A navy's mine clearance unit needs a boat that hunts sea mines with nobody aboard. It leaves harbour, tows a side-looking sonar over the search area, takes the sonar back aboard by itself and comes home. In harbour two people drive it. Today a crewed ship does this work inside the minefield.

The navy supplies two sonar arrays, each 2.1 m long, which must look 20 degrees down to either side, and the armoured cable that tows them. The body that carries them is part of this order. It works in salt water, down to 200 m. The boat is lifted by crane and flown between bases, so tall gear must come down.

A small yard builds the boats. It has a cutting table for 3 m sheet, a press brake, saws, lathes, a mill and good welders. Any special tooling has to pay for itself within the first four boats.

| Need | Target or limit |
|---|---|
| Boats a year | 4 |
| Hull length | 12 m |
| Length over everything | at most 14 m |
| Beam over everything | at most 4.2 m |
| Lifted mass, with fuel | at most 15 t |
| Transit speed | 20 knots |
| Survey speed | 6 to 9 knots |
| Towed body, full of water at recovery | 700 kg |
| Tow cable, 14 mm | at least 600 m aboard |
| Bending radius of the loaded cable | at least 280 mm |
| Hauling pull | at least 15 kN at 0.5 m/s |
| Seats | 2 |
| Sheet length | at most 3 m |
| Price without sonar electronics | 1.5 million euros |

**Design reasoning**

**What has to be carried, pulled and lifted**

Recovery decides the layout, because no hand can steady the body. On an 18 degree slope, 700 kg pulls back with 700 × 9.81 × sin 18° = 2.1 kN. The 15 kN for towing is therefore the winch's real load. At 20 knots the water's dynamic pressure is ½ × 1,025 × 10.3² = 54 kN/m², which sizes the bottom.

**Main choices**

| Question | Taken | Loses |
|---|---|---|
| Hull | Welded aluminium plate | Glass sandwich: a 12 m mould would have to be paid for by four boats |
| Recovery | Hinged ramp in a stern slot | Gantry: 700 kg hangs free and swings with nobody to hold it |
| Ramp's free end | Floats on the water | Fixed slipway: its end rises and falls with the stern and strikes the body |
| Drive | Two shafts and propellers | Waterjets: poor thrust at 6 to 9 knots |

**A hull from 3 m sheet**

The keel is 12 mm plate, the bottom 10, the sides 6 and the frames 8, mostly 950 mm apart. The widest flat panel between stringers is 478 mm along the slope. At 54 kN/m² its welded edges see ½ × 0.054 × (478/10)² = 62 N/mm², against about 65 for 5052 softened by welding. Slamming can exceed that, so speed in waves must be found by trial. The bottom and forefoot plates are therefore 5083, which keeps about 125 N/mm² beside its welds.

The hull is flat or rolled one way only. Most port plates, turned over, serve to starboard, which keeps cutting files and cost down.

**A stern that sits low enough**

The slot is 1,188 mm wide between its walls. Abaft x = 9,058 the walls run down to the bottom, and the room under the slipway is open to the sea. Only the two stern extensions carry there, so the boat trims by the stern and the ramp's float reaches the water. Two 200 mm ports in the transom drain the room as the boat planes.

**Ramp, carriage and cable**

The ramp is 4.75 m long and swings from level to 18 degrees down. Ten grooved rollers carry the body's skid, and four feet keep it upright. The wide head roller turns on the ramp's own pivot pin, so ramp motion does not tug the cable.

A carriage holds a bell mouth. The tow cable draws the body's probe into it, and a sprung bolt locks the probe. A small winch on the ramp draws the carriage down again.

The drum's core is 600 mm across. Five layers of 57 turns at a mean radius of 335 mm hold 5 × 57 × 2π × 0.335 = 600 m, and half of a sixth layer brings it to about 670 m. With the body aboard the cable thus leaves near the drum's middle, in line with the bell mouth.

| Axis | Needs | Has |
|---|---|---|
| Tow drum, top layer | 15 kN × 0.377 m = 5.7 kN m | 90 N m × 90 × 0.9 = 7.3 kN m |
| Level wind | 24 kN on the bare drum × 400/4,960 = 1.9 kN | 4 kN |
| Ramp, two 63 mm rams | about 39 kN m with the body stowed, ramp and carriage estimated at 900 kg | 2 × 31 kN × 0.865 m, less a tenth for friction = 48 kN m at 100 bar, at the steepest angle |
| Carriage, downward | 1 kN to keep the cable taut | 5 kN |
| Rudder, 0.16 m² at 20 knots | 8.7 kN × 0.05 m = 0.44 kN m, without the propeller's race, which must still be worked in | 0.9 kN m |
| Body's wing at 9 knots | 2.9 kN × 0.024 m = 70 N m | 200 N m |
| Each tail plane at 9 knots | 0.97 kN × 0.022 m = 21 N m | 40 N m |

**Driving and steering**

Each 300 kW diesel turns its propeller at 1,650 rpm, with 1,740 N m. In the 50 mm shaft, clear of its keyways, that is 16 × 1.74×10⁶/(π × 50³) = 71 N/mm². The weaker keyed ends have still to be worked out. A pitch of 560 mm advances 15.4 m/s without slip, or 30 knots, so 20 knots leaves a third for slip.

**Pieces and how the yard makes them**

| Family | Material | Process, and what it asks |
|---|---|---|
| Shell, frames, decks | Aluminium 5052-H32, but 5083 for the bottom and forefoot plates | Laser; flat blanks, bow plates rolled |
| Stringers, beds, mast, ramp beams | Aluminium 6061-T6 | Sawn and drilled stock sections |
| Wing and tail fins | Aluminium 6063-T6 | Extruded; one section along the span |
| Drum core, flanges and axles | Steel S355 | Laser, rolling, turning |
| Pins, probe, bell mouth, rudders | Stainless steel 316 | Turning, laser, sawing |
| Rollers, ramp bushes, shoes | Acetal | Turning, milling |
| Body fairings | ASA | Vacuum forming over simple tools |
| Fenders, solid floats | Foam | Moulded at the bow, plain profiles elsewhere |

Engines, generator, winch drives, hydraulics, sensors, actuators and the sonar electronics are bought.

**Cables and safety**

Apart from the engines' exhausts, cables and hoses cross the main bulkheads in sleeves of one 120 mm size. The tow cable's core leaves the drum through a slip ring, and the ramp's cables hang in a bight long enough for its swing. Winches and ramp run unguarded, so opening the cabin door stops them until they are reset at the helm. Whoever boards from the quay opens no door, and the last to leave opens it with nobody behind to reset them. The reset must therefore move to a key switch outside, within reach of anyone alongside: the first to board turns it off and keeps the key, and the last to leave turns it on. Its place, with either side to the quay, and its wiring have still to be worked out.

**Building and servicing**

Keel, frames and shell come first, then tanks, shafts and engines, then the forward decks, the slot and the after decks. The winch is built aside and bolted down with eight M20 bolts. Roller axles draw out through openings in the ramp's sides, so rollers go in after painting. An engine lifts out through a 1,560 × 600 mm hatch once its feet and exhaust riser are off. One pin and one plug free the body. The mast folds aft on a hinge.

**Check against the brief**

| Target | Verdict |
|---|---|
| Four a year | Suits plate work without a hull mould; yard hours to be tested |
| Hull 12 m | Met: 12,000 mm |
| Length 14 m | Met: under 12.5 m with the ramp level |
| Beam 4.2 m | Met: about 3.72 m over the fenders |
| 15 t lifted | Not shown: an estimated 12.2 t, plus 1.4 t allowed for fuel, leaves only 9%. A full weight list is needed before release |
| 20 knots | To be tested |
| 6 to 9 knots survey | To be tested; level flight is expected from about 5 |
| 700 kg recovery | Pull met: 2.1 + 1 kN against 5 kN. The held ramp can strike the body, as below; behaviour in waves to be tested |
| 600 m of cable | Met: about 670 m |
| 280 mm bending radius | Met on drum, head roller, bell mouth and chute. Missed at the level wind, whose 40 mm rollers turn the cable by up to 5 degrees over a radius of 20 mm. Guide shoes curved to 280 mm must replace them; their shape and fixing have still to be worked out, and their wear tested |
| 15 kN at 0.5 m/s | Met at the winch: 7.3/0.377 = 19 kN on the top layer, and up to 0.86 m/s on the bare drum; 15 kN at 0.5 m/s takes 8.3 of the drive's 15 kW |
| Two seats | Met: two behind the console |
| Arrays 20 degrees down | Met: 45 degree chamfer less 25 degree wedge |
| 200 m depth | To be tested |
| Salt water | Not shown: hull and body carry anodes, whose life must be worked out |
| 3 m sheet | Met for metal: the longest keel plate is 2,953 mm. Missed for the ASA fairings, which are 3.8 m long and need longer sheet. Each must be formed in two lengths and joined over a strap; the butt and its strap have still to be worked out |
| Tall gear down for flight | Mast hinge fitted, but none for side frames or roof camera. The buyer must name the aircraft's clear height, and whatever stands above it must be made to fold or unbolt; folded height to be worked out and tested |
| Price and tooling | Not costed; the plate hull and shared blanks serve it. Bought units, hours and tools must be added up before release |

Weak spots still open:
- With the ramp fully lowered, the tips of a pitching wing would touch the stern quarters. The controller therefore holds the ramp at 15 degrees while the wing passes. Held so, its end moves with the stern and can strike the body. As the body tips over that end, 700 kg at 4.5 m and the ramp make 31 + 22 = 53 kN m, or 53/(2 × 0.90) = 29 kN on each ram. The lock valve holds that at 94 bar, in cylinders made for 180. The blows remain: the wing needs room to pass with the ramp afloat, and the change to body or stern that gives it must be worked out before release.
- If two diagonal lifting points take 13.6 t, each lug carries 33 kN. In 12 mm plate that would be 50 N/mm² beside a weld, so the lugs are 24 mm thick: over (95 − 40) × 24 = 1,320 mm² it is 25 N/mm². The slings' slant also bends them sideways, and lugs, welds and chainplates must still be worked out with it. A proof lift is needed.
- The controller holds the haul-down drive and the tow winch to 5 kN at the carriage stops, because the full pull of either would bend them. Stronger stops are still to be designed.

To the buyer: the model that follows does not yet have lifting points worked out for slanting slings, fairings in two lengths, curved guide shoes or the key switch outside. Until it has, the need to lift the boat by crane and the limits on sheet length and bending radius are missed, and whoever boards from the quay isn't protected from winches and ramp. All four, and the points left open above, hold up its release.

design.py (build123d, millimetres) builds the pieces and their assembly, and ends with product, the parts list, where each made piece names the folder of its shop programs. Its other words: bodies: what moves as one, the first standing still; joins: how the copies of a body hold; joints: a tree, each at 0 in the pose drawn; stops: copies that meet at the end of a range; loops: pins that close a linkage; couples: gears, screws, belts and cables; cables: drawn only; order: each copy with the way it comes from, and how far; show: about six seconds of the product at work; yearly: how many are made in a year; spec: the ratings, loads, sizes and flows of such a product; drives: what moves each axis; tools: tool points with their payload; balances: it walks, flies, swims or balances; unit: two parts of one bought reducer or screw. Part 1 of 8:

FILE: design.py
"""Unmanned mine countermeasure surface vessel, 12 m, with its towed sonar on the stern ramp. Welded aluminium; millimetres and degrees."""
import math
from functools import cache

from build123d import *


# Fasteners: across flats and head height of ISO 4017; height of the hexagon and of the whole of ISO 7040; head diameter of ISO 4762
HEXAGON, LOCK_NUT = {8: (13, 5.3), 10: (16, 6.4), 12: (18, 7.5), 16: (24, 10), 20: (30, 12.5)}, {10: (8.4, 11.4), 16: (14.8, 19.6), 20: (18, 24)}
CAP_HEAD = {3: 5.5, 4: 7, 6: 10, 8: 13, 10: 16, 12: 18, 16: 24}
CLEAR = {3: 3.4, 4: 4.5, 6: 6.6, 8: 9, 10: 11, 12: 13.5, 16: 17.5, 20: 22}
PITCH = {3: 0.5, 4: 0.7, 6: 1, 8: 1.25, 10: 1.5, 12: 1.75, 16: 2, 20: 2.5, 24: 3, 36: 3}
BOSS_D, BOSS_H, STUD = 50, 30, 12
WASHER = {10: (10.5, 30, 2.5)}  # bore, diameter and thickness of ISO 7093
GROMMET, OPEN_GROMMET = (20, 10, 6), (40, 30, 12)  # hole, bore and length: one seals on a cable, the other only guards an edge
TRANSIT_D, TRANSIT_BORE = 120, 108  # one transit for cables and for hoses: the largest, of 88, leaves room for its sealing blocks

# Hull lines. x runs aft from the bow, port is -y, and heights are taken from the base line through the rudder tips
BASE_Z = 140  # the base line above the propeller tips
LENGTH, HALF_BEAM = 12000, 1740
KEEL_Z, KEEL_HALF, DEADRISE = 420, 180, 15
FOREFOOT_X, FOREFOOT_RISE = 3640, 7
CHINE_Z, CHINE_X, CHINE_RISE = 1160, 5450, 3.2
KNUCKLE_Z, DECK_Z = 2000, 2200
# A strake: the point where its parallel body begins, rake and flare of its straight lines, and the radius that its bow plates are rolled to
BILGE = ((5600, -1680, CHINE_Z), 0, 0.26, 8450)
TOPSIDE = ((4580, -HALF_BEAM, KNUCKLE_Z), 0.45, 0, 5600)
GUNWALE = ((4600, -HALF_BEAM, KNUCKLE_Z), -0.3, -1.45, 11900)
SHEER = [(9400, DECK_Z), (10390, 1890), (10780, 1660)]  # the gunwale steps down to the stern
KEEL_T, BOTTOM_T, SIDE_T, DECK_T, FRAME_T, SOLE_T = 12, 10, 6, 6, 8, 12
# Butts: no plate is longer than a 3 m sheet
KEEL_BUTTS, BOTTOM_BUTTS, TOPSIDE_BUTTS, GUNWALE_BUTTS = (6200, 9100), (6560, 9480), (7000, 9500), (6900, 9400)
BILGE_BUTTS = [LENGTH - k * (LENGTH - BILGE[0][0]) / 3 for k in (2, 1)]
BILGE_SEAM, TOPSIDE_SEAM, GUNWALE_SEAM = 18, 23, 12  # degrees round the bow
CHINE_BUTT, SIDE_DECK_BUTT = 2900, 7200
FRAME = [1450 + 950 * k for k in range(11)]
COLLISION_X, CABIN_AFT, ENGINE_AFT, STEERING_X = FRAME[1], FRAME[4], FRAME[7], FRAME[10]
FOREFOOT_FLOORS, LIFTING_FRAMES = ((1925, 1000), (2875, 1138)), (4080, 9576)  # floors where the bow slams, with their tops; frames behind the chainplates
FLOOR_Z, SOLE_Z, SOLE_HALF, RIB_Y = 820, 1150, 1160, 1170
STRINGER, STRINGER_Y, DECK_BEAM = (100, 8, 0), (450, 780, 1250), (100, 8, 0)
LIMBER = (0, KEEL_Z + 45, 60)  # bilge water runs through the floors to the pumps
STRINGER_LIMBER_D, STRINGER_LIMBER_SILL, STRINGER_LIMBERS = 25, 5, [140 + 475 * k for k in range(9)]  # and through the stringers, in every bay
GIRDER, GIRDER_Y, DECK_PILLAR, DECK_PILLAR_Y, DECK_PILLAR_FOOT = (100, 180, 8), 515, (60, 60, 5), 520, 600  # they carry the winch; each pedestal of the ramp stands on a girder's inner wall
SLIPWAY_GIRDER = (120, 60, 6)  # under the slipway, a wall lies under each lug of the rams
WELL_HALF, WELL_Z, WELL_X, WELL_SEAM, LEDGE = 1300, 1750, ENGINE_AFT + FRAME_T, 600, 1270
SLOT_HALF, SLOT_Z, AFT_DECK_Z, SLOT_WALL_BUTT = 600, 720, 1430, FRAME[8] + FRAME_T
# Wet well: abaft their butt the slot's walls run down to the bottom, and the room between them is open to the sea. Only the two stern extensions carry there, so the boat lies by the stern and the ramp floats
WET_PORT, WET_OPENING_X = (150, 540, 200), 9350
WET_WALL_PLAY = 0.2
SIDE_LIMBER_Y, SIDE_MANHOLE = 645, (930, 960, 500, 400, 150)  # the dry bays beside it drain forward to the pumps; the first is reached through the frame abaft it
COAMING, COAMING_Y = (80, 240, 5), 1410
EXHAUST, EXHAUST_L, EXHAUST_Y, EXHAUST_Z = (200, 5), 250, 1550, 1390
HOSE_D, SPIGOT_D, SPIGOT_BORE, SPIGOT_L = 170, 125, 114, 100  # way of the exhaust hose through the side frames, and its spigot
RISER_X, RISER_Z, RISER_R, RISER_BORE, TURBO = (7480, 7750), 1980, 130, 105, (7320, -120, 1450)  # the exhaust climbs 930 above the water in the wing
RISER_TAIL, BRACE, BRACE_AT, BRACE_FOOT, BRACE_BOLTS, GEARBOX_HALF = 120, (48, 3), (7550, 995), (120, 100, 15), ((-45, 45), (-35, 35)), 170  # a tail for two hose clamps, and a brace to the gearbox
GENERATOR_OUTLET, GENERATOR_HOSE_D, HOSE_WALL, BILGE_HOSE_D = (-1215, 1265), 76, 6, 40  # the exhaust hose by its bore, the bilge hoses by their outside
DISCHARGES, DISCHARGE_Z, DISCHARGE_D, DRAIN_X, SILENCER_DRAIN_D = (5960, 6045, 6130), 1315, 44, 8530, 32
TOPSIDE_RIB, TOPSIDE_RIB_L, TOPSIDE_RIB_AT = (25, 10, 0), 215, (9885, 1780)
ANODE_Y, ANODE_Z = 900, 850
HATCH, HATCHES, QUARTER_HATCHES, HATCH_Y = 520, [(1800, 0, DECK_Z), (11450, -950, AFT_DECK_Z), (11450, 950, AFT_DECK_Z)], (8600, 10450), 950
ENGINE_HATCH, ENGINE_HATCH_X = (1580, 620), 7240  # one climbs in abaft the gearbox, and an engine lifts out without its feet
CONDUIT_Y, CONDUIT_Z = 750, 1250  # cable way through the aft frames
TRANSITS = [(CABIN_AFT, -70, 1300), (CABIN_AFT, -70, 1440), (CABIN_AFT, -70, 1580), (CABIN_AFT, 70, 1300), (CABIN_AFT, 70, 700),
            (CABIN_AFT, 70, 1440), (ENGINE_AFT, -CONDUIT_Y, CONDUIT_Z), (ENGINE_AFT, CONDUIT_Y, CONDUIT_Z)]
HOSE_TRANSITS = [(0, 600), GENERATOR_OUTLET]  # in the engine bulkhead
DECK_TRANSITS = [(6320, -1100), (6320, 1100), (7950, -250), (7950, 250)]
FILLER_X, FILLER_Y, FILLER_D = 5500, 1000, 50
AIR_PIPE_X, AIR_PIPE_Y, AIR_PIPE_D, AIR_PIPE_H = 5350, 220, 42, 760  # each tank breathes this high above the well deck
TANK_HATCH_X, TANK_PORT, TANK_PORT_D, TANK_DRAIN_X, TANK_DRAIN_D = 5880, (5830, 1000), 300, 6085, 20  # a deck hatch lies over each pick-up and cleaning port
TRACKER_X, TRACKER_D = 4520, 160  # acoustic tracking head
SEACOCK_X, SEACOCK_Y, SEACOCK_D, SEACOCK_TOP = (7830, 8010), 1065, 60, 1250  # on stand pipes, an arm's length under the engine hatches
SEA_PUMP_X = 7850  # the air conditioner's, on an engine bed
AIR_WAY = (7690, 1375, 780, 70)  # engine air comes down through the side housings
FAN_X, FAN_D, DAMPER_H = 7280, 200, 100  # the engine room's extractor, and the fire dampers in the air ways
# Fenders: lower and upper edge, thickness, and the gaps at the chainplates
FENDER_Z, FENDER_T, FENDER_MID, FENDER_AFT, FENDER_STEP = 1380, 110, (4960, 9440, 1820), (9720, 1670), (10780, 1770)
COLLAR_T, COLLAR_END, SHOULDER, COLLAR_TOP = 115, 3960, (4280, 4950), 1990
CHAINPLATE_W, CHAINPLATE_H, CHAINPLATE_T, CHAINPLATE_RIB, LIFTING_LUG_T = 220, 690, 12, 45, 24
CHAINPLATE_FORE, CHAINPLATE_AFT = (7, 1440), (9580, FENDER_Z)  # degrees round the bow and z; x and z
BUFFER_T = 20
BOLLARDS = [(850, -110, DECK_Z), (11800, -1640, SHEER[2][1])]
BOLLARD_PAD, BOLLARD_PAD_L, BOLLARD_PAD_X = (20, 190, 0), 380, (750, 11610)  # under the deck

# Cabin: foot of its port wall in x and half breadth, tumblehome, and the roof line in x and z
CABIN_PLAN, TUMBLEHOME = [(2490, 1010), (4200, 1400), (5330, 1435)], 0.11
CABIN_ROOF = [(2490, 2890), (3950, 3040), (5330, 3060)]
CABIN_T, TRIM_T, MARGIN, EAVE = 5, 12, 60, 45
SIDE_WINDOW = [(2600, 2440), (4060, 2730), (4060, 2820), (2600, 2740)]  # in x and z
WINDSCREEN, WINDSCREEN_Y, WINDSCREEN_Z = (540, 380), (-620, 0, 620), 2590
AFT_WINDOW, AFT_WINDOW_Y, AFT_WINDOW_Z = (200, 280), (-940, -610), 2730
DOOR, DOOR_Y, DOOR_Z = (600, 1100), 620, 2380
CABIN_FAN, CABIN_FAN_D, DOOR_VENT = (1130, 2900), 150, (240, 50)  # air comes in low through the door, and a fan draws it and the batteries' gas out under the roof
GLASS_T, GASKET_T, GLASS_LAP = 8, 3, 18
CHEEK = [(4380, 3035), (4400, 2880), (4660, 2780), (5300, 2930), (5310, 3045)]
ROOF_HATCH_X, ROOF_AERIALS, ROOF_GLAND = 4320, [(2920, 0), (3870, 0)], 50
ROOF_RAIL, ROOF_RAIL_AT, SIDE_RAIL_AT = (20, 1000, 90), (5250, 720), (4800, 1275)  # diameter, length and height; x and y
ROOF_BEAM_L, ROOF_BEAM_AT = 2180, 45  # either side of the camera's pedestal
# Side housings and frames: they lean inboard in one plane; x along the boat and height up that plane
HOUSING_Y, HOUSING_LEAN, HOUSING_HALF, HOUSING_T = 1375, 8, 60, 4
HOUSING = [(7240, 0), (8830, 0), (8560, 860), (7240, 980)]
HOUSING_LEG = [(9200, 0), (8770, 840)]
SCUPPER_X, SCUPPER_D = 9150, 30  # spray that comes in by the grille runs out at the housing's aft end
HOUSING_CAP, GRILLE = (60, 120, 4), (7960, 520, 1100, 460)
GRILLE_FOOT, GRILLE_LAP, GRILLE_ROWS = 30, (55, 30), (170, 440, 710)  # the grille runs down over the fire damper, and is screwed to six bosses
FRAME_LEG, FRAME_HEAD, FRAME_RUNG = (140, 80, 4), (200, 80, 4), (40, 40, 3)
FRAME_TOP, FRAME_RUNG_AT = 1770, 1370
FORE_LEG_X, AFT_LEG_X = (7370, 7610), (8640, 8130)  # foot and head
PLATFORM, PLATFORM_T, OUTRIGGER = (7500, 8230), 8, 340
SCREEN_X, SCREEN_H, SCREEN_FLANGE = 6370, 820, 100
HANDLE, HANDLES = (16, 150, 70), [(6790, 670), (6790, 110)]
GUARD_RAIL, GUARD_RAIL_AT = (25, 0), 440

# Mast
MAST_X, MAST_Z, MAST_RAKE, POLE_RAKE = 5490, 3120, 9, 12
PILLAR, MAST_FLANGE, MAST_FLANGE_T, MAST_BOLT_AT = (200, 200, 8), 300, 20, 126  # foot 300 square on 8 x M16
PILLAR_WEB_Z, PILLAR_TIE_HALF, DRAIN_D = (1900, 2900), 260, 12  # the pillar is stayed to the cabin
LOWER_MAST, LOWER_MAST_L, UPPER_MAST, MAST_CAP_T = (180, 150, 6), 2030, (120, 100, 5), 10
UPPER_YARD, UPPER_YARD_Z, LOWER_YARD, LOWER_YARD_AT, YARD_L = (60, 120, 4), 6060, (60, 60, 4), 1510, 1130
MAST_HOLES, MAST_HOLE_D = (900, 1540), OPEN_GROMMET[0]  # cables leave the mast here
LAMP_BAR_AT, LAMP_BAR_L, POLE, POLE_L = 2520, 380, (50, 4), 1060
HINGE_X, HINGE_T, HINGE_Y = 230, 12, 35  # the mast folds aft for air transport
RADAR_X, RADAR_Z, RADAR_BOLTS, SHELF_T, SHELF_HALF = 4850, 3840, (-110, 110), 12, 180
RADOME_X, RADOME_Z, RADOME_POST, RADOME_POST_L = 5430, 5040, (50, 4), 90
BALL_D, BALL_Y, TOP_BALL_AT = 300, 300, 250
PEDESTAL_X, PEDESTAL, PEDESTAL_HOLE, PEDESTAL_Z, PAN_H, TILT_Z = 3350, (80, 5), 50, 3200, 90, 3440

# Propulsion: s is measured forward along the shaft from the propeller
SHAFT_Y, PROPELLER_X, PROPELLER_Z, SHAFT_ANGLE, SHAFT_D = 900, 11130, 173, 10.5, 50
PROPELLER_D, PROPELLER_PITCH, PROPELLER_HUB, HUB_DRAW = 640, 560, (-50, 70), 6  # hub on a 1:10 taper, ISO 4566; it overhangs the taper, so that the nut draws it up
BLADE = ((0.12, 120, 26), (0.4, 305, 18), (0.64, 400, 12), (0.81, 355, 8), (0.94, 205, 5), (0.995, 55, 3))  # share of the radius, chord and thickness: four blades give an area ratio of 1
STRUT_T, STRUT_FLOOR_X, STRUT_FLOOR_H = 30, 10760, 160  # the strut's edges are faired by hand
STERN_TUBE, STERN_TUBE_S, BRACKET_S, BEARING_L, COUPLING_S = (90, 10), (1900, 3170), 110, 200, 3495
BED, BED_Y, PAD, PAD_L, PAD_T = (80, 80, 6), (250, SHAFT_Y - 280, SHAFT_Y + 280), 70, 200, 30
MOUNT_H, MOUNT_RUBBER, FOOT_SLOT = 80, 50, 34  # a levelling nut and a slotted foot align each engine to its shaft
MOUNT_BASE, MOUNT_BOLT_AT = (PAD_L, 12), 75  # length and thickness: the mounts have housings, which take the propellers' thrust
ENGINE_FEET, GENERATOR_FEET, POWER_UNIT_FEET = (6480, 7400), (6450, 7300), (7640, 7990)
TANK_X, TANK_Y, TANK_H, TANK_T, PICKUP, PICKUP_D = (5290, 6130), (145, 1285), 770, 8, (6090, 820), 30
SILENCER_X, SILENCER_L, SILENCER_D, DRAIN_THREAD = WELL_X, 2 * (DRAIN_X - WELL_X), 340, (1.5, 25)  # its drain is in the middle; pitch and length of that M32
ACCUMULATOR, ACCUMULATOR_Z = (200, 320), 1400  # on the valve block
KEY, TILLER_KEY = (14, 9, 100), (20, 12, 70)  # DIN 6885 A
# Steering
RUDDER_X, RUDDER_ANGLE, RUDDER_T, STOCK_D, STOCK_FOOT = 11560, 35, 12, 70, 250
TRUNK, TRUNK_Z, RUDDER_BUSH_L, RUDDER_BUSH_FLANGE, RUDDER_SEAL_T = (110, 10), (575, 1215), 80, 10, 10
BEDDING, BUSH_PLAY = 0.15, 0.3  # the bushes are bedded in epoxy in tube as drawn; the laminate swells by 0.15 a side in water
TILLER_L, TILLER_T, TILLER_SEAT_D, TILLER_POCKET, LUG_T = 150, 80, 69.9, (20.1, 40), 12
STEERING_LUG_T, STEERING_LUG_HOLE = TILLER_POCKET[1] / 2, 20.5  # so thick that one shoulder bolt serves both ends of a cylinder
STEERING_RAM, STEERING_RAM_L, STEERING_STROKE = (40, 25, 50, 375, 20, 25), 475, 200  # bore, rod, tube, closed length, pin, eye width; length as fitted

# Tow winch
DRUM_X, DRUM_Z, DRUM_CORE, DRUM_HALF, DRUM_FLANGE, DRUM_T, DRUM_FLANGE_T = 6350, 2380, 600, 400, 900, 20, 15
TOW_CABLE_D, CABLE_LAYERS, AXLE_D, CABLE_AXLE_D, AXLE_KEY, WINCH_RATIO = 14, 5, 100, 80, (28, 16, 160), 90  # with the body aboard, half of a sixth layer is wound too; it is left out
CHEEK_Y, CHEEK_T, CHEEK_BOLT_CIRCLE = 470, 12, 260
GUSSET_X, GUSSET, DRUM_TUBE, DRUM_LEAD, DRUM_LEAD_D = (6085, 6765), (100, 500), (170, 12), (200, 60), 40  # the tube joins the two axles; the cable's core passes it and the port flange
WINCH_X, WINCH_BOLT_X, WINCH_BOLT_Y, FOUNDATION, WINCH_FOOT = (5850, 7000), (5915, 6255, 6595, 6935), 545, (160, 30, 0), (160, 20, 0)  # base on 8 x M20
WIND_X, WIND_Z, WIND_BARS, WIND_BAR_D, WIND_TRAVEL, WIND_LEAD, WIND_FLANGE = 7000, 2735, (-170, -85), 40, 400, 10, (-42, 42)
WIND_BLOCK, WIND_HALF, WIND_T, WIND_BUSH_D, WIND_NUT_D, WIND_NUT_CIRCLE = (-210, 45), 62, 90, 52, 50, 66  # foot and top of the block, from the screw
GUIDE_ROLLER, GUIDE_SLEEVE, GUIDE_L, GUIDE_X, GUIDE_Y, GUIDE_TIE_T = (40, 7), (25, 4), 100, 42, 29, 10
# Ramp: u runs down it from the pivot, w square to it
PIVOT_X, PIVOT_Z, RAMP_SLOPE, RAMP_RANGE, RAMP_L = 7555, 2600, 15, (-15, 3), 4750
RAMP_HALF, RAMP_T, RAMP_W = 400, 8, (-150, 130)
RAIL, RAIL_U = (50, 80, 5), (60, 450)  # where the top and the bottom rails begin
RAIL_DRAIN_AT = 15  # each rail drains through its underside, this far from its closed end
INSERT_T, INSERT_U = 20, RAIL_U[1]  # beside the head roller nothing ties the sides: there each is an insert plate, thicker inwards
RAMP_BUTT = (INSERT_U + RAMP_L) / 2  # abaft its insert a side is two like plates, end for end
CROSS_BEAM, CROSS_BEAMS = (100, 100, 6), (900, 1520, 2400, 3200, 4000, 4700)
ROLLERS, ROLLER_W, ROLLER_D, ROLLER_HALF, ROLLER_BEAM = [1000 + 400 * k for k in range(10)], 55, 140, 80, (160, 80, 8)  # the beams are channels, and the body's feet run just over their flanges
ROLLER_GROOVE = (42, 19)  # half width and depth: the body's skid runs in it
RAMP_SLOT, AXLE_WAY_D = (290, 120, 15), 44  # length, height, w; the roller axles draw out through the slots
FLOAT_U, FLOAT_KEEL, FLOAT_CHINE, FLOAT_T, EDGE_FLOAT_U, EDGE_FLOAT_L = 2100, -350, (380, -290), 4, 2650, 1900
REST, REST_L = (45, 100, 0), 200  # a rubber block on the slipway: the floating ramp comes down on it in a trough
CHUTE, CHUTE_R, CHUTE_T, CHUTE_HALF, CHUTE_RIB_Y = (4640, -163), 280, 10, 190, 150  # a cable that hangs steeper than the bell mouth's flare runs over it
CHUTE_ARC = (math.degrees(math.asin((CROSS_BEAMS[-1] - CHUTE[0]) / (CHUTE_R - CHUTE_T))), 90)  # its edge is welded to the roller beams and dressed flush, so that it leads the body's feet onto their flanges
HOLD_DOWN, HOLD_DOWN_L, HOLD_DOWN_H, HOLD_DOWN_LEAD = (40, 40, 8), 300, 16, 60  # four angles on the flanges' edges shut over the stowed body's toes; their mitred ends lead them in
PIVOT_D, HUB_D, HUB_L, BUSH_D, PEDESTAL_T, PIVOT_KEEPER_D, PIVOT_KEEPER_BOLTS = 50, 100, 44, 60, 15, 110, (-38, 0, 38)  # one pin runs through both pedestals
PIVOT_FLOAT = 1.5  # to each side; the pedestals' holes and the hubs are reamed in line after welding
HEAD_D, HEAD_T, HEAD_HALF, HEAD_RIM, HEAD_RIM_T, HEAD_HUB, HEAD_HUB_L = 640, 10, 366, 690, 5, (80, 10), 120  # the head roller is as wide as the level wind sweeps the cable
LIFT_RAM, LIFT_STROKE, LIFT_Y, LIFT_BASE, LIFT_W = (63, 35, 75, 725, 30, 35), 480, 250, (8170, 1815), -215
# Carriage: the tow cable draws it up the ramp by the body's probe, and the haul-down winch draws it down and holds it at the stern
CARRIAGE_U, CARRIAGE_HALF, CARRIAGE_W, CARRIAGE_T, CARRIAGE_TRAVEL = (330, 690), 580, 170, 12, 3900
CARRIAGE_NOTCH, CARRIAGE_EAR = (600, 130), (830, 40)  # u and half width: room for the skid, and the ear that the lower switch sees
SHOE, SHOE_Y, SHOE_BOLTS, SHOE_PLAY = (100, 106, 80), 440, (-28, 28), (3, 1.5)  # length, height, width; play sideways and upward on the welded, painted rails
BUFFER_U, BUFFER_Y, BUFFER_W, BUFFER, BUFFER_POST, CROSS_BAR = 540, 525, (295, 900), (280, 250, 90), (100, 5), (30, 70, 0)
BELL_U, BELL_D, BELL_SPIGOT_D, BELL_CIRCLE, STREAMED = 480, 200, 96, 130, 300
THROAT_U, THROAT_D, FLARE_R, FLARE, BELL_LIP = 432, 44, 280, (-15, 40), 10  # the bell mouth bends the cable over 20 of its diameters, up to these angles
PROBE_D, PROBE_CONE, PROBE_U, TOW_PIN_U, TOW_PIN_D = 80, 25, (390, 564, 570, 645), 623, 20  # tip of its stem, rim and back of its head, and its tail; the body pitches on the pin
STEM_D, LOCK_U, LOCK_GROOVE, LOCK_THREAD, LOCK_BOLT_D, LOCK_STROKE = 43, 412, (33, 15), 24, 16, 10  # the stem bears in the throat, and a sprung bolt drops into its groove
REEL_AT, REEL_D, LOCK_LEAD = (640, 300), 170, (215, 200, 12)  # a spring reel on the ramp pays out the lock's lead; y, w and size of its hole in the fairlead plate
SOCKET_D, SOCKET_U, RESTRICTOR_D, RESTRICTOR_L = (22, 40), (555, 610), (20, 38), 180  # the cable's armour is potted in a cone
LEAD_SLOT, LEAD_NOTCH = (14, 24), 30  # width and depth of a slot in the probe's tail, and a notch in the chassis: the cable's core swings in them as the probe rises under tow
HAUL_U, HAUL_W, HAUL_CORE, HAUL_FLANGE, HAUL_Y, HAUL_FEET, ROPE_D = 560, 42, 135, 176, (-385, -285), ((-130, 130), (-255, -155)), 8  # haul-down winch
HAUL_BED_U, HAUL_BED_T, HAUL_GLAND = 360, 12, (520, 250, 50)
SHEAVE_U, SHEAVE_Y, SHEAVE_D, SHEAVE_T, SHEAVE_CHEEK, SHEAVE_CHEEK_T, ANCHOR = 4655, -295, 150, 16, 95, 8, (395, 122)  # its rope turns at the ramp's end and comes back to the carriage
STOP_T, STOP_H = 20, 36
SWITCHES, SWITCH_Y, SWITCH_GAP = (385, 4700), 320, 8  # they see the carriage at each of its stops

# Towed body: x runs aft from its nose
BODY_U, BODY_W, CHASSIS_T, FAIRING_T, FAIRING_GAP = 655, 386, 12, 4, 0.2
BODY_SECTION, BODY_CORNER, BODY_END_R = [(240, 0), (234, 115), (120, 229)], 60, 17  # half of the upper fairing, from the chassis up
BODY_NOSE = [(0, 0.3), (130, 0.52), (330, 0.8), (520, 0.95), (700, 1)]  # x and scale of the section
BODY_TAIL = [(2900, 1), (3080, 0.9), (3260, 0.68), (3420, 0.55), (3600, 0.52), (3720, 0.44), (3790, 0.3)]
NOSE_X, CHASSIS_BUTT, ARRAY_POST_D, EYE_X, EYE_POST_D = 18, 1200, 40, (1750, 3050), 40
WEB_EYE_R, WEB = 35, [(60, 62), (330, 150), (600, 150), (850, 50), (140, -40), (60, -58)]  # two webs lead the pull from the pin into the chassis
KEEL_X, KEEL_TAIL, KEEL_HOLES, ACTUATOR_GAP, POD_GAP_Z = (40, 1000, 3400), (-185, -90), (640, 1250, 1600, 2600), (143, 445, -94), -126  # the body's keel
SKID, SKID_X, SKID_R, SKID_TURN, SKID_TIP = (25, 80, 0), (680, 2880), 1555, 23, 20  # it turns up under the nose, and so lifts the body over the last roller
SKID_POST, SKID_POST_L, SKID_POST_X, SKID_POST_ANGLES = (30, 0), 30, [810 + 660 * k for k in range(4)], (22, 8)
LUG_X, LUG_ANCHOR_X, FAIRING_LUG, FAIRING_LUG_L, LUG_SCREW_AT, LUG_LEAN = (330, *SKID_POST_X, 3260, 3600), 2130, (20, 20, 0), 40, 22, 3  # the fairings are screwed on along both edges
SLIP_HOLE_D = 14  # away from the anchor screws the ASA slides 4 mm either way as it warms and cools
ARRAY, ARRAY_X, ARRAY_SCREWS, ARRAY_GRIP, ARRAY_PLUG_X, LEAD_HOLE = (100, 8), (750, 2850), (900, 1500, 2100, 2700), 14, 1800, (1420, 60, 30)  # width, and thickness at its edges
ARRAY_LOOK, ARRAY_FACE, ARRAY_FOOT_D, ARRAY_GAP = 20, 70, 20, 0.5  # its face looks this far down; its feet stand on the posts and leave the fairing free
FOOT_X, FOOT_Y, FOOT_T, FOOT_TOE, FOOT_GAP, FOOT_HOLE_D = (725, 2905), (95, 125, 142), 20, 12, 1.5, 54  # inner and outer edge of the leg, and the toe: four feet keep the body upright on the ramp, and hold it down when stowed
BODY_ANODES = [(600, -110), (3250, -55)]  # on the chassis, to which all of the body's metal is bonded
FLOAT_L, UPPER_FLOAT_X, LOWER_FLOAT_X = 590, (720, 1310, 2290), (1130, 2290)  # buoyancy foam
UPPER_FLOAT, LOWER_FLOAT = [(110, 6), (208, 6), (208, 135), (123, 220), (110, 220)], [(22, -231), (90, -231), (148, -185), (148, -20), (22, -20)]
DOPPLER_X, DOPPLER_Z, DOPPLER_D, DOPPLER_BEAMS, CONNECTOR_X = 3000, -80, 130, (-33, 33), 120  # the log looks down through four holes
SIDE_VENT_X, SIDE_VENT_Z, SIDE_VENT_D = (1215, 2815), -95, 40  # flood vents in each side of the lower fairing
WING_X, WING_Y, WING_CHORD, WING_THICK, WING_SHAFT_D, PLANE_Z = 210, (250, 715), 480, 58, 40, -48
TAIL_X, FIN_CHORD, FIN_THICK, FIN_STOCK_D, FIN_ROOT, FIN_SPAN, END_PLATE_T = 3500, 220, 40, 30, 145, 400, 5
WING_ANGLE, FIN_ANGLE = 10, 25  # the body weighs 0.8 kN in water, and the tail planes hold it level from 5 knots; shafts and stocks are sized for 10
WING_KEY, FIN_KEY, WING_SET_AT, FIN_SET_AT, ACCESS_D, FLOOD_HOLES = (12, 8, 80), (8, 7, 40), 72, 89, 16, (1040, 1950)
UNIT_X, UNIT_D, UNIT_L, UNIT_FEET = (1120, 2670), 190, 500, (190, 80)  # sonar transceiver and navigation unit
POD_X, POD_D, POD_BORE, POD_L, POD_CAP_T, POD_SPIGOT, POD_CIRCLE, POD_CAP_D = 2080, 200, 164, 280, 15, 20, 182, 208  # pressure housing
SADDLE_T, SADDLE_EAR, SADDLE_BOLT_Y = 20, 46, 140
BOARD, BOARD_T, BOARD_HOLES, STANDOFF_H = (100, 80), 1.6, ((-44, 44), (-34, 34)), 10

# Cabin outfit: place on the sole, and half sizes of the feet that are bolted to it
CONSOLE, SEAT, RACK, BATTERY, BOX = (2950, 0, 200, 520), (3750, 420, 170, 170), (4800, 330, 250), (270, 150), (115, 60)
RACK_Y, BATTERIES, BOXES = (-870, -280), [(2850, -780), (2850, 780), (4150, 930)], [(3500, -920), (4000, -920)]
COOLER, TRANSFORMER = (3500, 930, 200, 150), (4880, 900, 200, 170)
BOX_SIZE, BOX_WALL, BOX_LID_SCREWS = (200, 160, 70), 4, ((-90, 90), (-70, 70))
OUTFIT_FOOT_T, SOLE_HATCH, SOLE_HOLE, EARTH = 6, (4750, 360), (5190, 60, OPEN_GROMMET[0]), (-400, 1250)


# ---- Features that many pieces share
CUT, KEEP = Mode.SUBTRACT, Mode.INTERSECT
UP, DOWN, AFT, FORE, PORT, STARBOARD = (0, 0, 1), (0, 0, -1), (1, 0, 0), (-1, 0, 0), (0, -1, 0), (0, 1, 0)
HULL = Pos(0, 0, BASE_Z)


def sin(a): return math.sin(math.radians(a))
def cos(a): return math.cos(math.radians(a))
def tan(a): return math.tan(math.radians(a))


def across(x):
    """Sketch plane of a frame: y and z, its thickness aft of x."""
    return Plane.YZ.offset(x)


def along(y):
    """Sketch plane of a wall: x and z, its thickness to port of y."""
    return Plane.XZ.offset(-y)


def level(z):
    return Plane.XY.offset(z)


def block(x, y, z, r=0, mode=Mode.ADD):
    """A box between pairs of x, y and z, its upright edges rounded."""
    with BuildSketch(level(min(z)), mode=Mode.PRIVATE) as base:
        with Locations((sum(x) / 2, sum(y) / 2)):
            RectangleRounded(abs(x[1] - x[0]), abs(y[1] - y[0]), r) if r else Rectangle(abs(x[1] - x[0]), abs(y[1] - y[0]))
    extrude(base.sketch, abs(z[1] - z[0]), UP, mode=mode)


def rod(a, b, d, mode=Mode.ADD):
    """A cylinder from point to point."""
    way = Vector(b) - Vector(a)
    with Locations(Plane(a, z_dir=way)):
        Cylinder(d / 2, way.length, align=(Align.CENTER, Align.CENTER, Align.MIN), mode=mode)


def drill(points, d, depth, way=DOWN):
    for p in points:
        rod(p, Vector(p) + Vector(way) * depth, d, CUT)


def spin(profile, mode=Mode.ADD, r=0):
    """A profile of radius and height, revolved about z; r rounds its corners off the axis."""
    with BuildSketch(Plane.XZ, mode=Mode.PRIVATE) as half:
        Polygon(*profile, align=None)
        if r:
            fillet([v for v in half.vertices() if v.X > 1], r)
    revolve(half.sketch, Axis.Z, mode=mode)


def prism(outline, on, amount, mode=Mode.ADD, r=0):
    with BuildSketch(on, mode=Mode.PRIVATE) as side:
        Polygon(*outline, align=None)
        if r:
            fillet(side.vertices(), r)
    extrude(side.sketch, amount, on.z_dir, mode=mode)


def plate(outline, t, on=Plane.XY, holes=(), windows=(), r=0, less=()):
    """A flat plate from corner points or a face. holes: x, y, diameter; windows: x, y, width, height, corner radius; less: other cut-outs."""
    with BuildPart() as part:
        with BuildSketch(on) as blank:
            Polygon(*outline, align=None) if isinstance(outline, list) else add(outline)
            if r:
                fillet(blank.vertices(), r)
            for x, y, d in holes:
                with Locations((x, y)):
                    Circle(d / 2, mode=CUT)
            for x, y, w, h, corner in windows:
                with Locations((x, y)):
                    RectangleRounded(w, h, corner, mode=CUT) if corner else Rectangle(w, h, mode=CUT)
            for shape in less:
                add(shape, mode=CUT)
        extrude(amount=t, dir=on.z_dir)
    return part.part


def disc(d, t, on=Plane.XY, holes=(), windows=()):
    return plate(Face(Wire.make_circle(d / 2)), t, on, holes, windows)


def folded(line, t, radius, width, on=Plane.XY):
    """A folded or rolled plate: line is the middle of its thickness, radius the inside of its bends."""
    with BuildPart() as part:
        with BuildSketch(on):
            with BuildLine() as middle:
                FilletPolyline(*line, radius=radius + t / 2)
            trace(middle.edges(), t)
        extrude(amount=width, dir=on.z_dir)
    return part.part


def turned(profile):
    with BuildPart() as part:
        spin(profile)
    return part.part


def bar(stock, length, mitres=(0, 0), holes=()):
    """Sawn stock along z. stock: diameter and wall, or width, height and wall; a wall of 0 is solid. holes: point, way, diameter, depth."""
    *size, wall = stock
    with BuildPart() as part:
        with BuildSketch():
            for inset, mode in ((0, Mode.ADD), (wall, CUT))[:1 + bool(wall)]:
                if len(size) == 1:
                    Circle(size[0] / 2 - inset, mode=mode)
                else:
                    Rectangle(size[0] - 2 * inset, size[1] - 2 * inset, mode=mode)
        extrude(amount=length + size[0], both=True)
        split(bisect_by=Plane((0, 0, 0), z_dir=(-tan(mitres[0]), 0, 1)), keep=Keep.TOP)
        split(bisect_by=Plane((0, 0, length), z_dir=(-tan(mitres[1]), 0, 1)), keep=Keep.BOTTOM)
        for point, way, d, depth in holes:
            drill([point], d, depth, way)
    return part.part


def rectangle(x, y):
    return [(x[0], y[0]), (x[1], y[0]), (x[1], y[1]), (x[0], y[1])]


def mirrored(half):
    """An outline that is symmetric about its second axis, from one half of it."""
    return half + [(-a, b) for a, b in half[::-1] if a]


def corners(x, y, z=None):
    return [(a, b) if z is None else (a, b, z) for a in x for b in y]


def circle(d, count, z=None, start=0.5):
    points = [(d / 2 * cos((k + start) * 360 / count), d / 2 * sin((k + start) * 360 / count)) for k in range(count)]
    return points if z is None else [(*p, z) for p in points]


def sized(points, d):
    return [(*p[:2], d) for p in points]


def aim(point, way, x=None):
    """The place whose origin is point and whose z points that way."""
    return (Plane(point, x, way) if x else Plane(point, z_dir=way)).location


def opposite(place, about=Plane.XZ):
    """The starboard place of a port piece that is symmetric about this plane of its own."""
    p, flip = Plane(place * about.location), lambda v: Vector(v.X, -v.Y, v.Z)
    return Plane(flip(p.origin), flip(p.x_dir), -flip(p.z_dir)).location * about.location.inverse()


def both(*places, about=Plane.XZ):
    """Each place to port, then its fellow to starboard."""
    return [p for place in places for p in (place, opposite(place, about))]


def pair(part, *places):
    """Port and starboard copies of a flat plate: the same blank, turned over."""
    middle = Plane(part.center(CenterOf.MASS), z_dir=max(part.faces(), key=lambda f: f.area).normal_at())
    return [HULL * place * part for place in both(*places or [Location()], about=middle)]


def handed(part):
    """The starboard piece of one that is drawn for port."""
    with BuildPart() as other:
        mirror(part, Plane.XZ)
    return other.part


# ---- Standard parts
@cache
def make_bolt(d, length):
    with BuildPart() as bolt:
        with BuildSketch():
            RegularPolygon(HEXAGON[d][0] / 2, 6, major_radius=False)
        extrude(amount=HEXAGON[d][1])
        rod((0, 0, 0), (0, 0, -length), d)
    return bolt.part


@cache
def make_nut(d):
    with BuildPart() as nut:
        with BuildSketch():
            RegularPolygon(HEXAGON[d][0] / 2, 6, major_radius=False)
        extrude(amount=LOCK_NUT[d][0])
        spin([(0, LOCK_NUT[d][0]), (0.47 * HEXAGON[d][0], LOCK_NUT[d][0]), (0.4 * HEXAGON[d][0], LOCK_NUT[d][1]), (0, LOCK_NUT[d][1])])
        drill([(0, 0, 0)], d, LOCK_NUT[d][1], UP)
    return nut.part


@cache
def make_flange_nut():
    with BuildPart() as nut:
        add(make_nut(20))
        spin([(10, 0), (21.4, 0), (21.4, 3), (14, 5), (10, 5)])
    return nut.part


@cache
def make_cap_screw(d, length):
    with BuildPart() as screw:
        spin([(0, -length), (d / 2, -length), (d / 2, 0), (CAP_HEAD[d] / 2, 0), (CAP_HEAD[d] / 2, d), (0, d)])
        with BuildSketch(level(d)):
            RegularPolygon(0.4 * d, 6, major_radius=False)
        extrude(amount=-d / 2, mode=CUT)
    return screw.part


@cache
def make_washer(d):
    bore, outside, t = WASHER[d]
    return turned(rectangle((bore / 2, outside / 2), (0, t)))


@cache
def make_grommet(hole, bore, wall):
    return turned([(bore / 2, -wall), (hole / 2, -wall), (hole / 2, 0), (hole / 2 + 8, 0), (hole / 2 + 6, 4), (bore / 2, 4)])


BOSS = [(STUD / 2, 0), (BOSS_D / 2, 0), (BOSS_D / 2, BOSS_H - 2), (BOSS_D / 2 - 2, BOSS_H), (STUD / 2, BOSS_H)]


@cache
def make_boss():
    return turned(BOSS)


def stud():
    rod((0, 0, 0), (0, 0, -20), STUD)


def on_boss(place):
    return place * Pos(0, 0, BOSS_H)


# ---- Hull: the lines are solids of the port half, and each shell plate is a face of them, thickened outward
def ruling_plane(strake):
    point, rake, flare, _ = strake
    ruling = Vector(-rake, -flare, 1).normalized()
    return Plane(point, Vector(AFT) - ruling * ruling.X, ruling)


@cache
def strake_form(strake, out=0):
    radius = strake[3]
    with BuildPart() as form:
        with BuildSketch(ruling_plane(strake)):
            with BuildLine():
                CenterArc((0, radius), radius + out, 180, 90)
                Polyline((0, -out), (LENGTH, -out), (LENGTH, radius), (-radius - out, radius))
            make_face()
        extrude(amount=LENGTH, both=True)
    return form.part


def radial_plane(strake, angle):
    """The plane through the strake's straight line that lies so many degrees round the bow: x outward, y up the line."""
    radius = strake[3]
    return Plane(ruling_plane(strake).location * Plane((-radius * sin(angle), radius * (1 - cos(angle)), 0), (-sin(angle), -cos(angle), 0), (-cos(angle), sin(angle), 0)).location)


def chine_line(drop=0):
    knee = (CHINE_X - drop * tan(CHINE_RISE / 2), CHINE_Z - drop)
    return [(0, knee[1] + knee[0] * tan(CHINE_RISE)), knee, (LENGTH, knee[1])]


BOTTOM = Plane((FOREFOOT_X, -KEEL_HALF, KEEL_Z), AFT, (0, -sin(DEADRISE), -cos(DEADRISE)))
FOREFOOT = Plane(BOTTOM.origin, z_dir=(-tan(FOREFOOT_RISE), -tan(DEADRISE), -1))


@cache
def upper_hull():
    with BuildPart() as form:
        prism([*chine_line(), (LENGTH, SHEER[2][1]), *SHEER[::-1], (0, DECK_Z)], along(0), 2 * HALF_BEAM)
        add(strake_form(TOPSIDE), mode=KEEP)
        add(strake_form(GUNWALE), mode=KEEP)
    return form.part


@cache
def lower_hull():
    with BuildPart() as form:
        prism([*chine_line(BOTTOM_T), (LENGTH, KEEL_Z), (0, KEEL_Z)], along(0), 2 * HALF_BEAM)
        add(strake_form(BILGE), mode=KEEP)
        split(bisect_by=BOTTOM, keep=Keep.BOTTOM)
        split(bisect_by=FOREFOOT, keep=Keep.BOTTOM)
    return form.part


def facing(form, way):
    return max(form.faces().filter_by(GeomType.PLANE), key=lambda f: round(f.normal_at().dot(Vector(way).normalized()), 5) * 1e12 + f.area)


def between(face, x0, x1):
    return (face & Solid.make_box(x1 - x0, LENGTH, LENGTH, Plane((x0, -LENGTH / 2, 0)))).faces()[0]


def shell_plate(face, t, x0=0, x1=LENGTH, holes=()):
    """The part of a flat face of the lines between two butts, t thick on its outside."""
    with BuildPart() as part:
        extrude(between(face, x0, x1), t, face.normal_at())
        for hole in holes:
            extrude(hole, t, face.normal_at(), mode=CUT)
    return part.part


def bow_plate(form, strake, seam, fore):
    """A rolled plate, ahead of the seam or abaft it."""
    line = ruling_plane(strake).z_dir
    face = next(f for f in form.faces().filter_by(GeomType.CYLINDER) if abs(f.axis_of_rotation.direction.dot(line)) > 0.9999)
    with BuildPart() as part:
        thicken(face, SIDE_T)
        split(bisect_by=radial_plane(strake, seam), keep=Keep.TOP if fore else Keep.BOTTOM)
    return part.part


def tube_hole(on, axis, d, t):
    """The square-cut hole that a slanting tube just passes, in a plate that lies t thick on this plane."""
    lean = abs(axis.direction.dot(on.z_dir))
    middle = axis.position + axis.direction * (on.origin + on.z_dir * t / 2 - axis.position).dot(on.z_dir) / axis.direction.dot(on.z_dir)
    long, shift = d / 2 / lean, t / 2 * math.sqrt(1 - lean * lean) / lean
    with BuildSketch(Plane(middle - on.z_dir * t / 2, axis.direction - on.z_dir * axis.direction.dot(on.z_dir), on.z_dir), mode=Mode.PRIVATE) as hole:
        Rectangle(2 * shift, d)
        with Locations((-shift, 0), (shift, 0)):
            Ellipse(long, d / 2)
    return hole.sketch


def bottom_z(y):
    return KEEL_Z + (abs(y) - KEEL_HALF) * tan(DEADRISE)


def make_keel_plate_1():
    point = FOREFOOT_X - KEEL_HALF * tan(DEADRISE) / tan(FOREFOOT_RISE)
    return plate([(point, 0), (FOREFOOT_X, -KEEL_HALF), (KEEL_BUTTS[0], -KEEL_HALF), (KEEL_BUTTS[0], KEEL_HALF), (FOREFOOT_X, KEEL_HALF)], KEEL_T, level(KEEL_Z - KEEL_T), [(TRACKER_X, 0, TRACKER_D)])


def make_keel_plate_2(): return plate(rectangle(KEEL_BUTTS, (-KEEL_HALF, KEEL_HALF)), KEEL_T, level(KEEL_Z - KEEL_T))
def make_forefoot_plate(): return shell_plate(facing(lower_hull(), FOREFOOT.z_dir), BOTTOM_T)
def make_bottom_plate_1(): return shell_plate(facing(lower_hull(), BOTTOM.z_dir), BOTTOM_T, 0, BOTTOM_BUTTS[0])
def make_bottom_plate_2(): return shell_plate(facing(lower_hull(), BOTTOM.z_dir), BOTTOM_T, *BOTTOM_BUTTS, [tube_hole(BOTTOM, *tube, BOTTOM_T) for tube in [(SHAFT_AXIS, STERN_TUBE[0]), *STAND_PIPES]])
def make_bottom_plate_3(): return shell_plate(facing(lower_hull(), BOTTOM.z_dir), BOTTOM_T, BOTTOM_BUTTS[1], LENGTH, [tube_hole(BOTTOM, RUDDER_AXIS, TRUNK[0], BOTTOM_T)])
def make_port_bilge_plate_1(): return bow_plate(lower_hull(), BILGE, BILGE_SEAM, True)
def make_port_bilge_plate_2(): return bow_plate(lower_hull(), BILGE, BILGE_SEAM, False)
def make_starboard_bilge_plate_1(): return handed(make_port_bilge_plate_1())
def make_starboard_bilge_plate_2(): return handed(make_port_bilge_plate_2())
def make_bilge_plate_3(): return shell_plate(facing(lower_hull(), -ruling_plane(BILGE).y_dir), SIDE_T, *BILGE_BUTTS)


def chine_flat(way, x0, x1):
    """The spray chine: what the upper hull stands out over the lower."""
    with BuildPart() as part:
        extrude(between(facing(upper_hull(), way), x0, x1), BOTTOM_T, way)
        extrude(facing(lower_hull(), -Vector(way)), 2 * BOTTOM_T, way, both=True, mode=CUT)
    return part.part


CHINE_FORE = Vector(-sin(CHINE_RISE), 0, -cos(CHINE_RISE))


def make_chine_flat_1(): return chine_flat(CHINE_FORE, 0, CHINE_BUTT)
def make_chine_flat_2(): return chine_flat(CHINE_FORE, CHINE_BUTT, CHINE_X)
def make_chine_flat_3(): return chine_flat(DOWN, CHINE_X, BILGE_BUTTS[0])
def make_chine_flat_4(): return chine_flat(DOWN, *BILGE_BUTTS)
def make_port_topside_1(): return bow_plate(upper_hull(), TOPSIDE, TOPSIDE_SEAM, True)
def make_port_topside_2(): return bow_plate(upper_hull(), TOPSIDE, TOPSIDE_SEAM, False)
def make_starboard_topside_1(): return handed(make_port_topside_1())
def make_starboard_topside_2(): return handed(make_port_topside_2())
def side_hole(x, d): return Face(Wire.make_circle(d / 2, Plane((x, -HALF_BEAM, DISCHARGE_Z), z_dir=PORT)))
def make_topside_3(): return shell_plate(facing(upper_hull(), PORT), SIDE_T, 0, TOPSIDE_BUTTS[0], [side_hole(x, DISCHARGE_D) for x in DISCHARGES])
def make_topside_4(): return shell_plate(facing(upper_hull(), PORT), SIDE_T, *TOPSIDE_BUTTS, [side_hole(DRAIN_X, SILENCER_DRAIN_D)])
def make_topside_5(): return shell_plate(facing(upper_hull(), PORT), SIDE_T, TOPSIDE_BUTTS[1])
def make_port_gunwale_1(): return bow_plate(upper_hull(), GUNWALE, GUNWALE_SEAM, True)
def make_port_gunwale_2(): return bow_plate(upper_hull(), GUNWALE, GUNWALE_SEAM, False)
def make_starboard_gunwale_1(): return handed(make_port_gunwale_1())
def make_starboard_gunwale_2(): return handed(make_port_gunwale_2())
def make_gunwale_3(): return shell_plate(facing(upper_hull(), -ruling_plane(GUNWALE).y_dir), SIDE_T, 0, GUNWALE_BUTTS[0])
def make_gunwale_4(): return shell_plate(facing(upper_hull(), -ruling_plane(GUNWALE).y_dir), SIDE_T, *GUNWALE_BUTTS)
def make_gunwale_5(): return shell_plate(facing(upper_hull(), -ruling_plane(GUNWALE).y_dir), SIDE_T, GUNWALE_BUTTS[1])


# ---- Frames and bulkheads
def slipway_z(x):
    return WELL_Z + (SLOT_Z - WELL_Z) * (x - WELL_X) / (LENGTH - WELL_X)


def quarter_z(x):
    return max(WELL_Z + (AFT_DECK_Z - WELL_Z) * (x - WELL_X) / (STEERING_X - WELL_X), AFT_DECK_Z)


def station(x, keep, whole=False):
    """The hull's section at x, in y and z, within the outline keep."""
    cut = lambda form: across(x).to_local_coords((form & across(x)).faces()[0])
    upper, lower = cut(upper_hull()), cut(lower_hull())
    lip = lower.edges().sort_by(Axis.Y)[-1].bounding_box().min
    with BuildSketch(mode=Mode.PRIVATE) as shape:
        add([f if f.normal_at().Z > 0 else -f for f in (upper, lower)])
        Polygon(*rectangle((lip.X + 1, 0), (lip.Y, lip.Y + 2 * BOTTOM_T)), align=None)
        if whole:
            mirror(about=Plane.YZ)
        Polygon(*keep, align=None, mode=KEEP)
    return shape.sketch


def stringer_slots():
    return [(side * y, bottom_z(y + STRINGER[1] / 2), STRINGER[1], 2 * STRINGER[0], 0) for y in STRINGER_Y for side in (-1, 1)]


def side_limbers():
    return [(side * SIDE_LIMBER_Y, bottom_z(SIDE_LIMBER_Y) + LIMBER[1] - KEEL_Z, LIMBER[2]) for side in (-1, 1)]

def transit_holes(x):
    return [(y, z, TRANSIT_D) for at, y, z in TRANSITS if at == x]


PORT_HALF, WING = rectangle((-LENGTH, 0), (0, DECK_Z)), rectangle((-LENGTH, -WELL_HALF), (0, DECK_Z))


def middle(top, half=WELL_HALF):
    return rectangle((-half, half), (0, top))


def aft_section(x):
    return station(x, mirrored([(WELL_HALF, 0), (WELL_HALF, quarter_z(x)), (SLOT_HALF, quarter_z(x)), (SLOT_HALF, slipway_z(x))]), True)


def aft_frame(x, holes=(), windows=()):
    return plate(aft_section(x + FRAME_T), FRAME_T, across(x), [*[(s * CONDUIT_Y, CONDUIT_Z, TRANSIT_D) for s in (-1, 1)], (*GENERATOR_OUTLET, TRANSIT_D), *side_limbers(), *holes], [*stringer_slots(), *windows])


def side_frame(x):
    return plate(station(x + FRAME_T, WING), FRAME_T, across(x), [(-EXHAUST_Y, EXHAUST_Z, HOSE_D)])


def forefoot_floor(x, top):
    keel = KEEL_Z - KEEL_HALF * tan(DEADRISE) + (FOREFOOT_X - x) * tan(FOREFOOT_RISE)
    return plate(station(x, middle(top), True), FRAME_T, across(x), [(0, keel + 50, LIMBER[2])])


def make_forefoot_floor_1(): return forefoot_floor(*FOREFOOT_FLOORS[0])
def make_forefoot_floor_2(): return forefoot_floor(*FOREFOOT_FLOORS[1])
def make_lifting_frame_1(): return plate(station(LIFTING_FRAMES[0], WING), FRAME_T, across(LIFTING_FRAMES[0]))
def make_lifting_frame_2(): return side_frame(LIFTING_FRAMES[1])
def make_bow_frame(): return plate(station(FRAME[0], PORT_HALF), FRAME_T, across(FRAME[0]), windows=[(0, 1750, 1000, 600, 150)])
def make_collision_bulkhead(): return plate(station(COLLISION_X, PORT_HALF), FRAME_T, across(COLLISION_X))
def make_cabin_floor_1(): return plate(station(FRAME[2], middle(SOLE_Z - SOLE_T, RIB_Y), True), FRAME_T, across(FRAME[2]), sized([(-550, 850), (0, 800), (550, 850)], 350) + [LIMBER])
def make_cabin_floor_2(): return plate(station(FRAME[3], middle(SOLE_Z - SOLE_T), True), FRAME_T, across(FRAME[3]), sized([(-750, 900), (0, 800), (750, 900)], 300) + [LIMBER], stringer_slots())
def make_cabin_rib_1(): return plate(station(FRAME[2], rectangle((-LENGTH, -RIB_Y), (0, DECK_Z))), FRAME_T, across(FRAME[2]))
def make_cabin_rib_2(): return plate(station(FRAME[3], WING), FRAME_T, across(FRAME[3]))
def make_cabin_bulkhead(): return plate(station(CABIN_AFT, middle(WELL_Z), True), FRAME_T, across(CABIN_AFT), transit_holes(CABIN_AFT), stringer_slots())
def make_wing_bulkhead(): return plate(station(CABIN_AFT, WING), FRAME_T, across(CABIN_AFT))
def make_engine_floor(): return plate(station(FRAME[5], middle(FLOOR_Z), True), FRAME_T, across(FRAME[5]), [(0, KEEL_Z + 120, 200)], stringer_slots() + [(s * SHAFT_Y, FLOOR_Z, 400, 120, 40) for s in (-1, 1)])
def make_side_frame_1(): return side_frame(FRAME[5])
def make_side_frame_2(): return side_frame(FRAME[9])
def make_side_frame_3(): return side_frame(STEERING_X)
def make_deck_beam(): return bar(DECK_BEAM, DECK_BEAM_L)
def make_deck_girder(): return bar(GIRDER, GIRDER_L)
def make_deck_pillar(): return bar(DECK_PILLAR, DECK_PILLAR_L)
def make_aft_frame_1(): return aft_frame(FRAME[8])
def make_aft_frame_2(): return aft_frame(FRAME[9], [LIMBER], [(0, 880, 700, 500, 150), *[(s * SIDE_MANHOLE[0], *SIDE_MANHOLE[1:]) for s in (-1, 1)]])
def make_aft_frame_3(): return aft_frame(STEERING_X, [LIMBER], [(0, 700, 500, 250, 100)])


def make_stringer():
    low = STRINGER_LIMBER_SILL + (STRINGER_LIMBER_D - STRINGER[0]) / 2
    return bar(STRINGER, STRINGER_L, holes=[((low, STRINGER[1] / 2, z), PORT, STRINGER_LIMBER_D, STRINGER[1]) for z in STRINGER_LIMBERS])


def make_engine_bulkhead():
    port = across(ENGINE_AFT).to_local_coords(tube_hole(across(ENGINE_AFT), SHAFT_AXIS, STERN_TUBE[0], FRAME_T))
    return plate(station(ENGINE_AFT, middle(WELL_Z), True), FRAME_T, across(ENGINE_AFT), transit_holes(ENGINE_AFT) + sized(HOSE_TRANSITS, TRANSIT_D), stringer_slots(), less=[port, port.mirror(Plane.YZ)])


def lapped(section, within):
    """A transom's outline: it laps the ends of the plating."""
    with BuildSketch(mode=Mode.PRIVATE) as outline:
        add(section)
        offset(amount=SIDE_T, kind=Kind.INTERSECTION)
        Polygon(*within, align=None, mode=KEEP)
    return outline.sketch


def make_transom():
    with BuildSketch() as outline:
        add(lapped(aft_section(LENGTH), middle(DECK_Z)))
        Polygon(*rectangle((-SLOT_HALF, SLOT_HALF), (slipway_z(LENGTH), on_slipway(LENGTH)[1])), align=None)
    return plate(outline.sketch, BOTTOM_T, across(LENGTH), [(*GENERATOR_OUTLET, GENERATOR_HOSE_D), *[(s * WET_PORT[0], *WET_PORT[1:]) for s in (-1, 1)]])


STRINGER_L = (LENGTH - FOREFOOT_X) / 2
DECK_BEAM_L = 2 * GIRDER_Y - GIRDER[1]
GIRDER_L, DECK_PILLAR_L = ENGINE_AFT - FRAME[5] + DECK_PILLAR[0], WELL_Z - GIRDER[0] - BOLLARD_PAD[0] - DECK_PILLAR_FOOT
DECK_BEAMS = [aim((x + FRAME_T / 2, -DECK_BEAM_L / 2, WELL_Z - DECK_BEAM[0] / 2), STARBOARD, UP) for x in FRAME[5:7]]
SIDE_BEAMS = both(aim((FRAME[5] + FRAME_T + DECK_BEAM[1] / 2, -GIRDER_Y - GIRDER[1] / 2, WELL_Z - DECK_BEAM[0] / 2), PORT, UP))  # they lap the side frames
PILLAR_CAPS = both(*[aim((x, -GIRDER_Y, WELL_Z - GIRDER[0] - BOLLARD_PAD[0] / 2), AFT, UP) for x in (FRAME[5] - DECK_PILLAR[0], FRAME[6] - (DECK_PILLAR[0] + BOLLARD_PAD_L) / 2)])  # a pad takes both walls of a girder
EXHAUST_SPIGOT = [(SPIGOT_BORE / 2, 1), (SPIGOT_BORE / 2 + 1, 0), (SPIGOT_D / 2, 0), (SPIGOT_D / 2, SPIGOT_L - 4), (SPIGOT_D / 2 - 2, SPIGOT_L), (SPIGOT_BORE / 2, SPIGOT_L)]
EXHAUST_OUTLETS = both(aim((LENGTH + BOTTOM_T + BUFFER_T, -EXHAUST_Y, EXHAUST_Z), FORE, UP))
STRINGERS = both(*[aim((FOREFOOT_X + k * STRINGER_L, -y, bottom_z(y + STRINGER[1] / 2) + STRINGER[0] / 2), AFT, UP) for y in STRINGER_Y for k in (0, 1)])
CAP_Z = SHEER[2][1] + DECK_T
POST = rectangle((-COAMING_Y - COAMING[1] / 2, -COAMING_Y + COAMING[1] / 2), (AFT_DECK_Z + DECK_T, CAP_Z + COAMING[0]))


def make_transom_wing():
    with BuildSketch() as outline:
        add(lapped(station(LENGTH, WING), WING))
        Polygon(*POST, align=None)
    return plate(outline.sketch, BOTTOM_T, across(LENGTH), [(-EXHAUST_Y, EXHAUST_Z, EXHAUST[0])])


def make_exhaust_outlet(): return bar(EXHAUST, EXHAUST_L)
def make_outlet_end(): return disc(EXHAUST[0], SIDE_T, holes=[(0, 0, SPIGOT_BORE)])
def make_exhaust_spigot(): return turned(EXHAUST_SPIGOT)
def make_discharge(): return turned([(16, -SIDE_T), (DISCHARGE_D / 2, -SIDE_T), (DISCHARGE_D / 2, 0), (32, 0), (32, 60), (19, 66), (19, 110), (16, 110)])
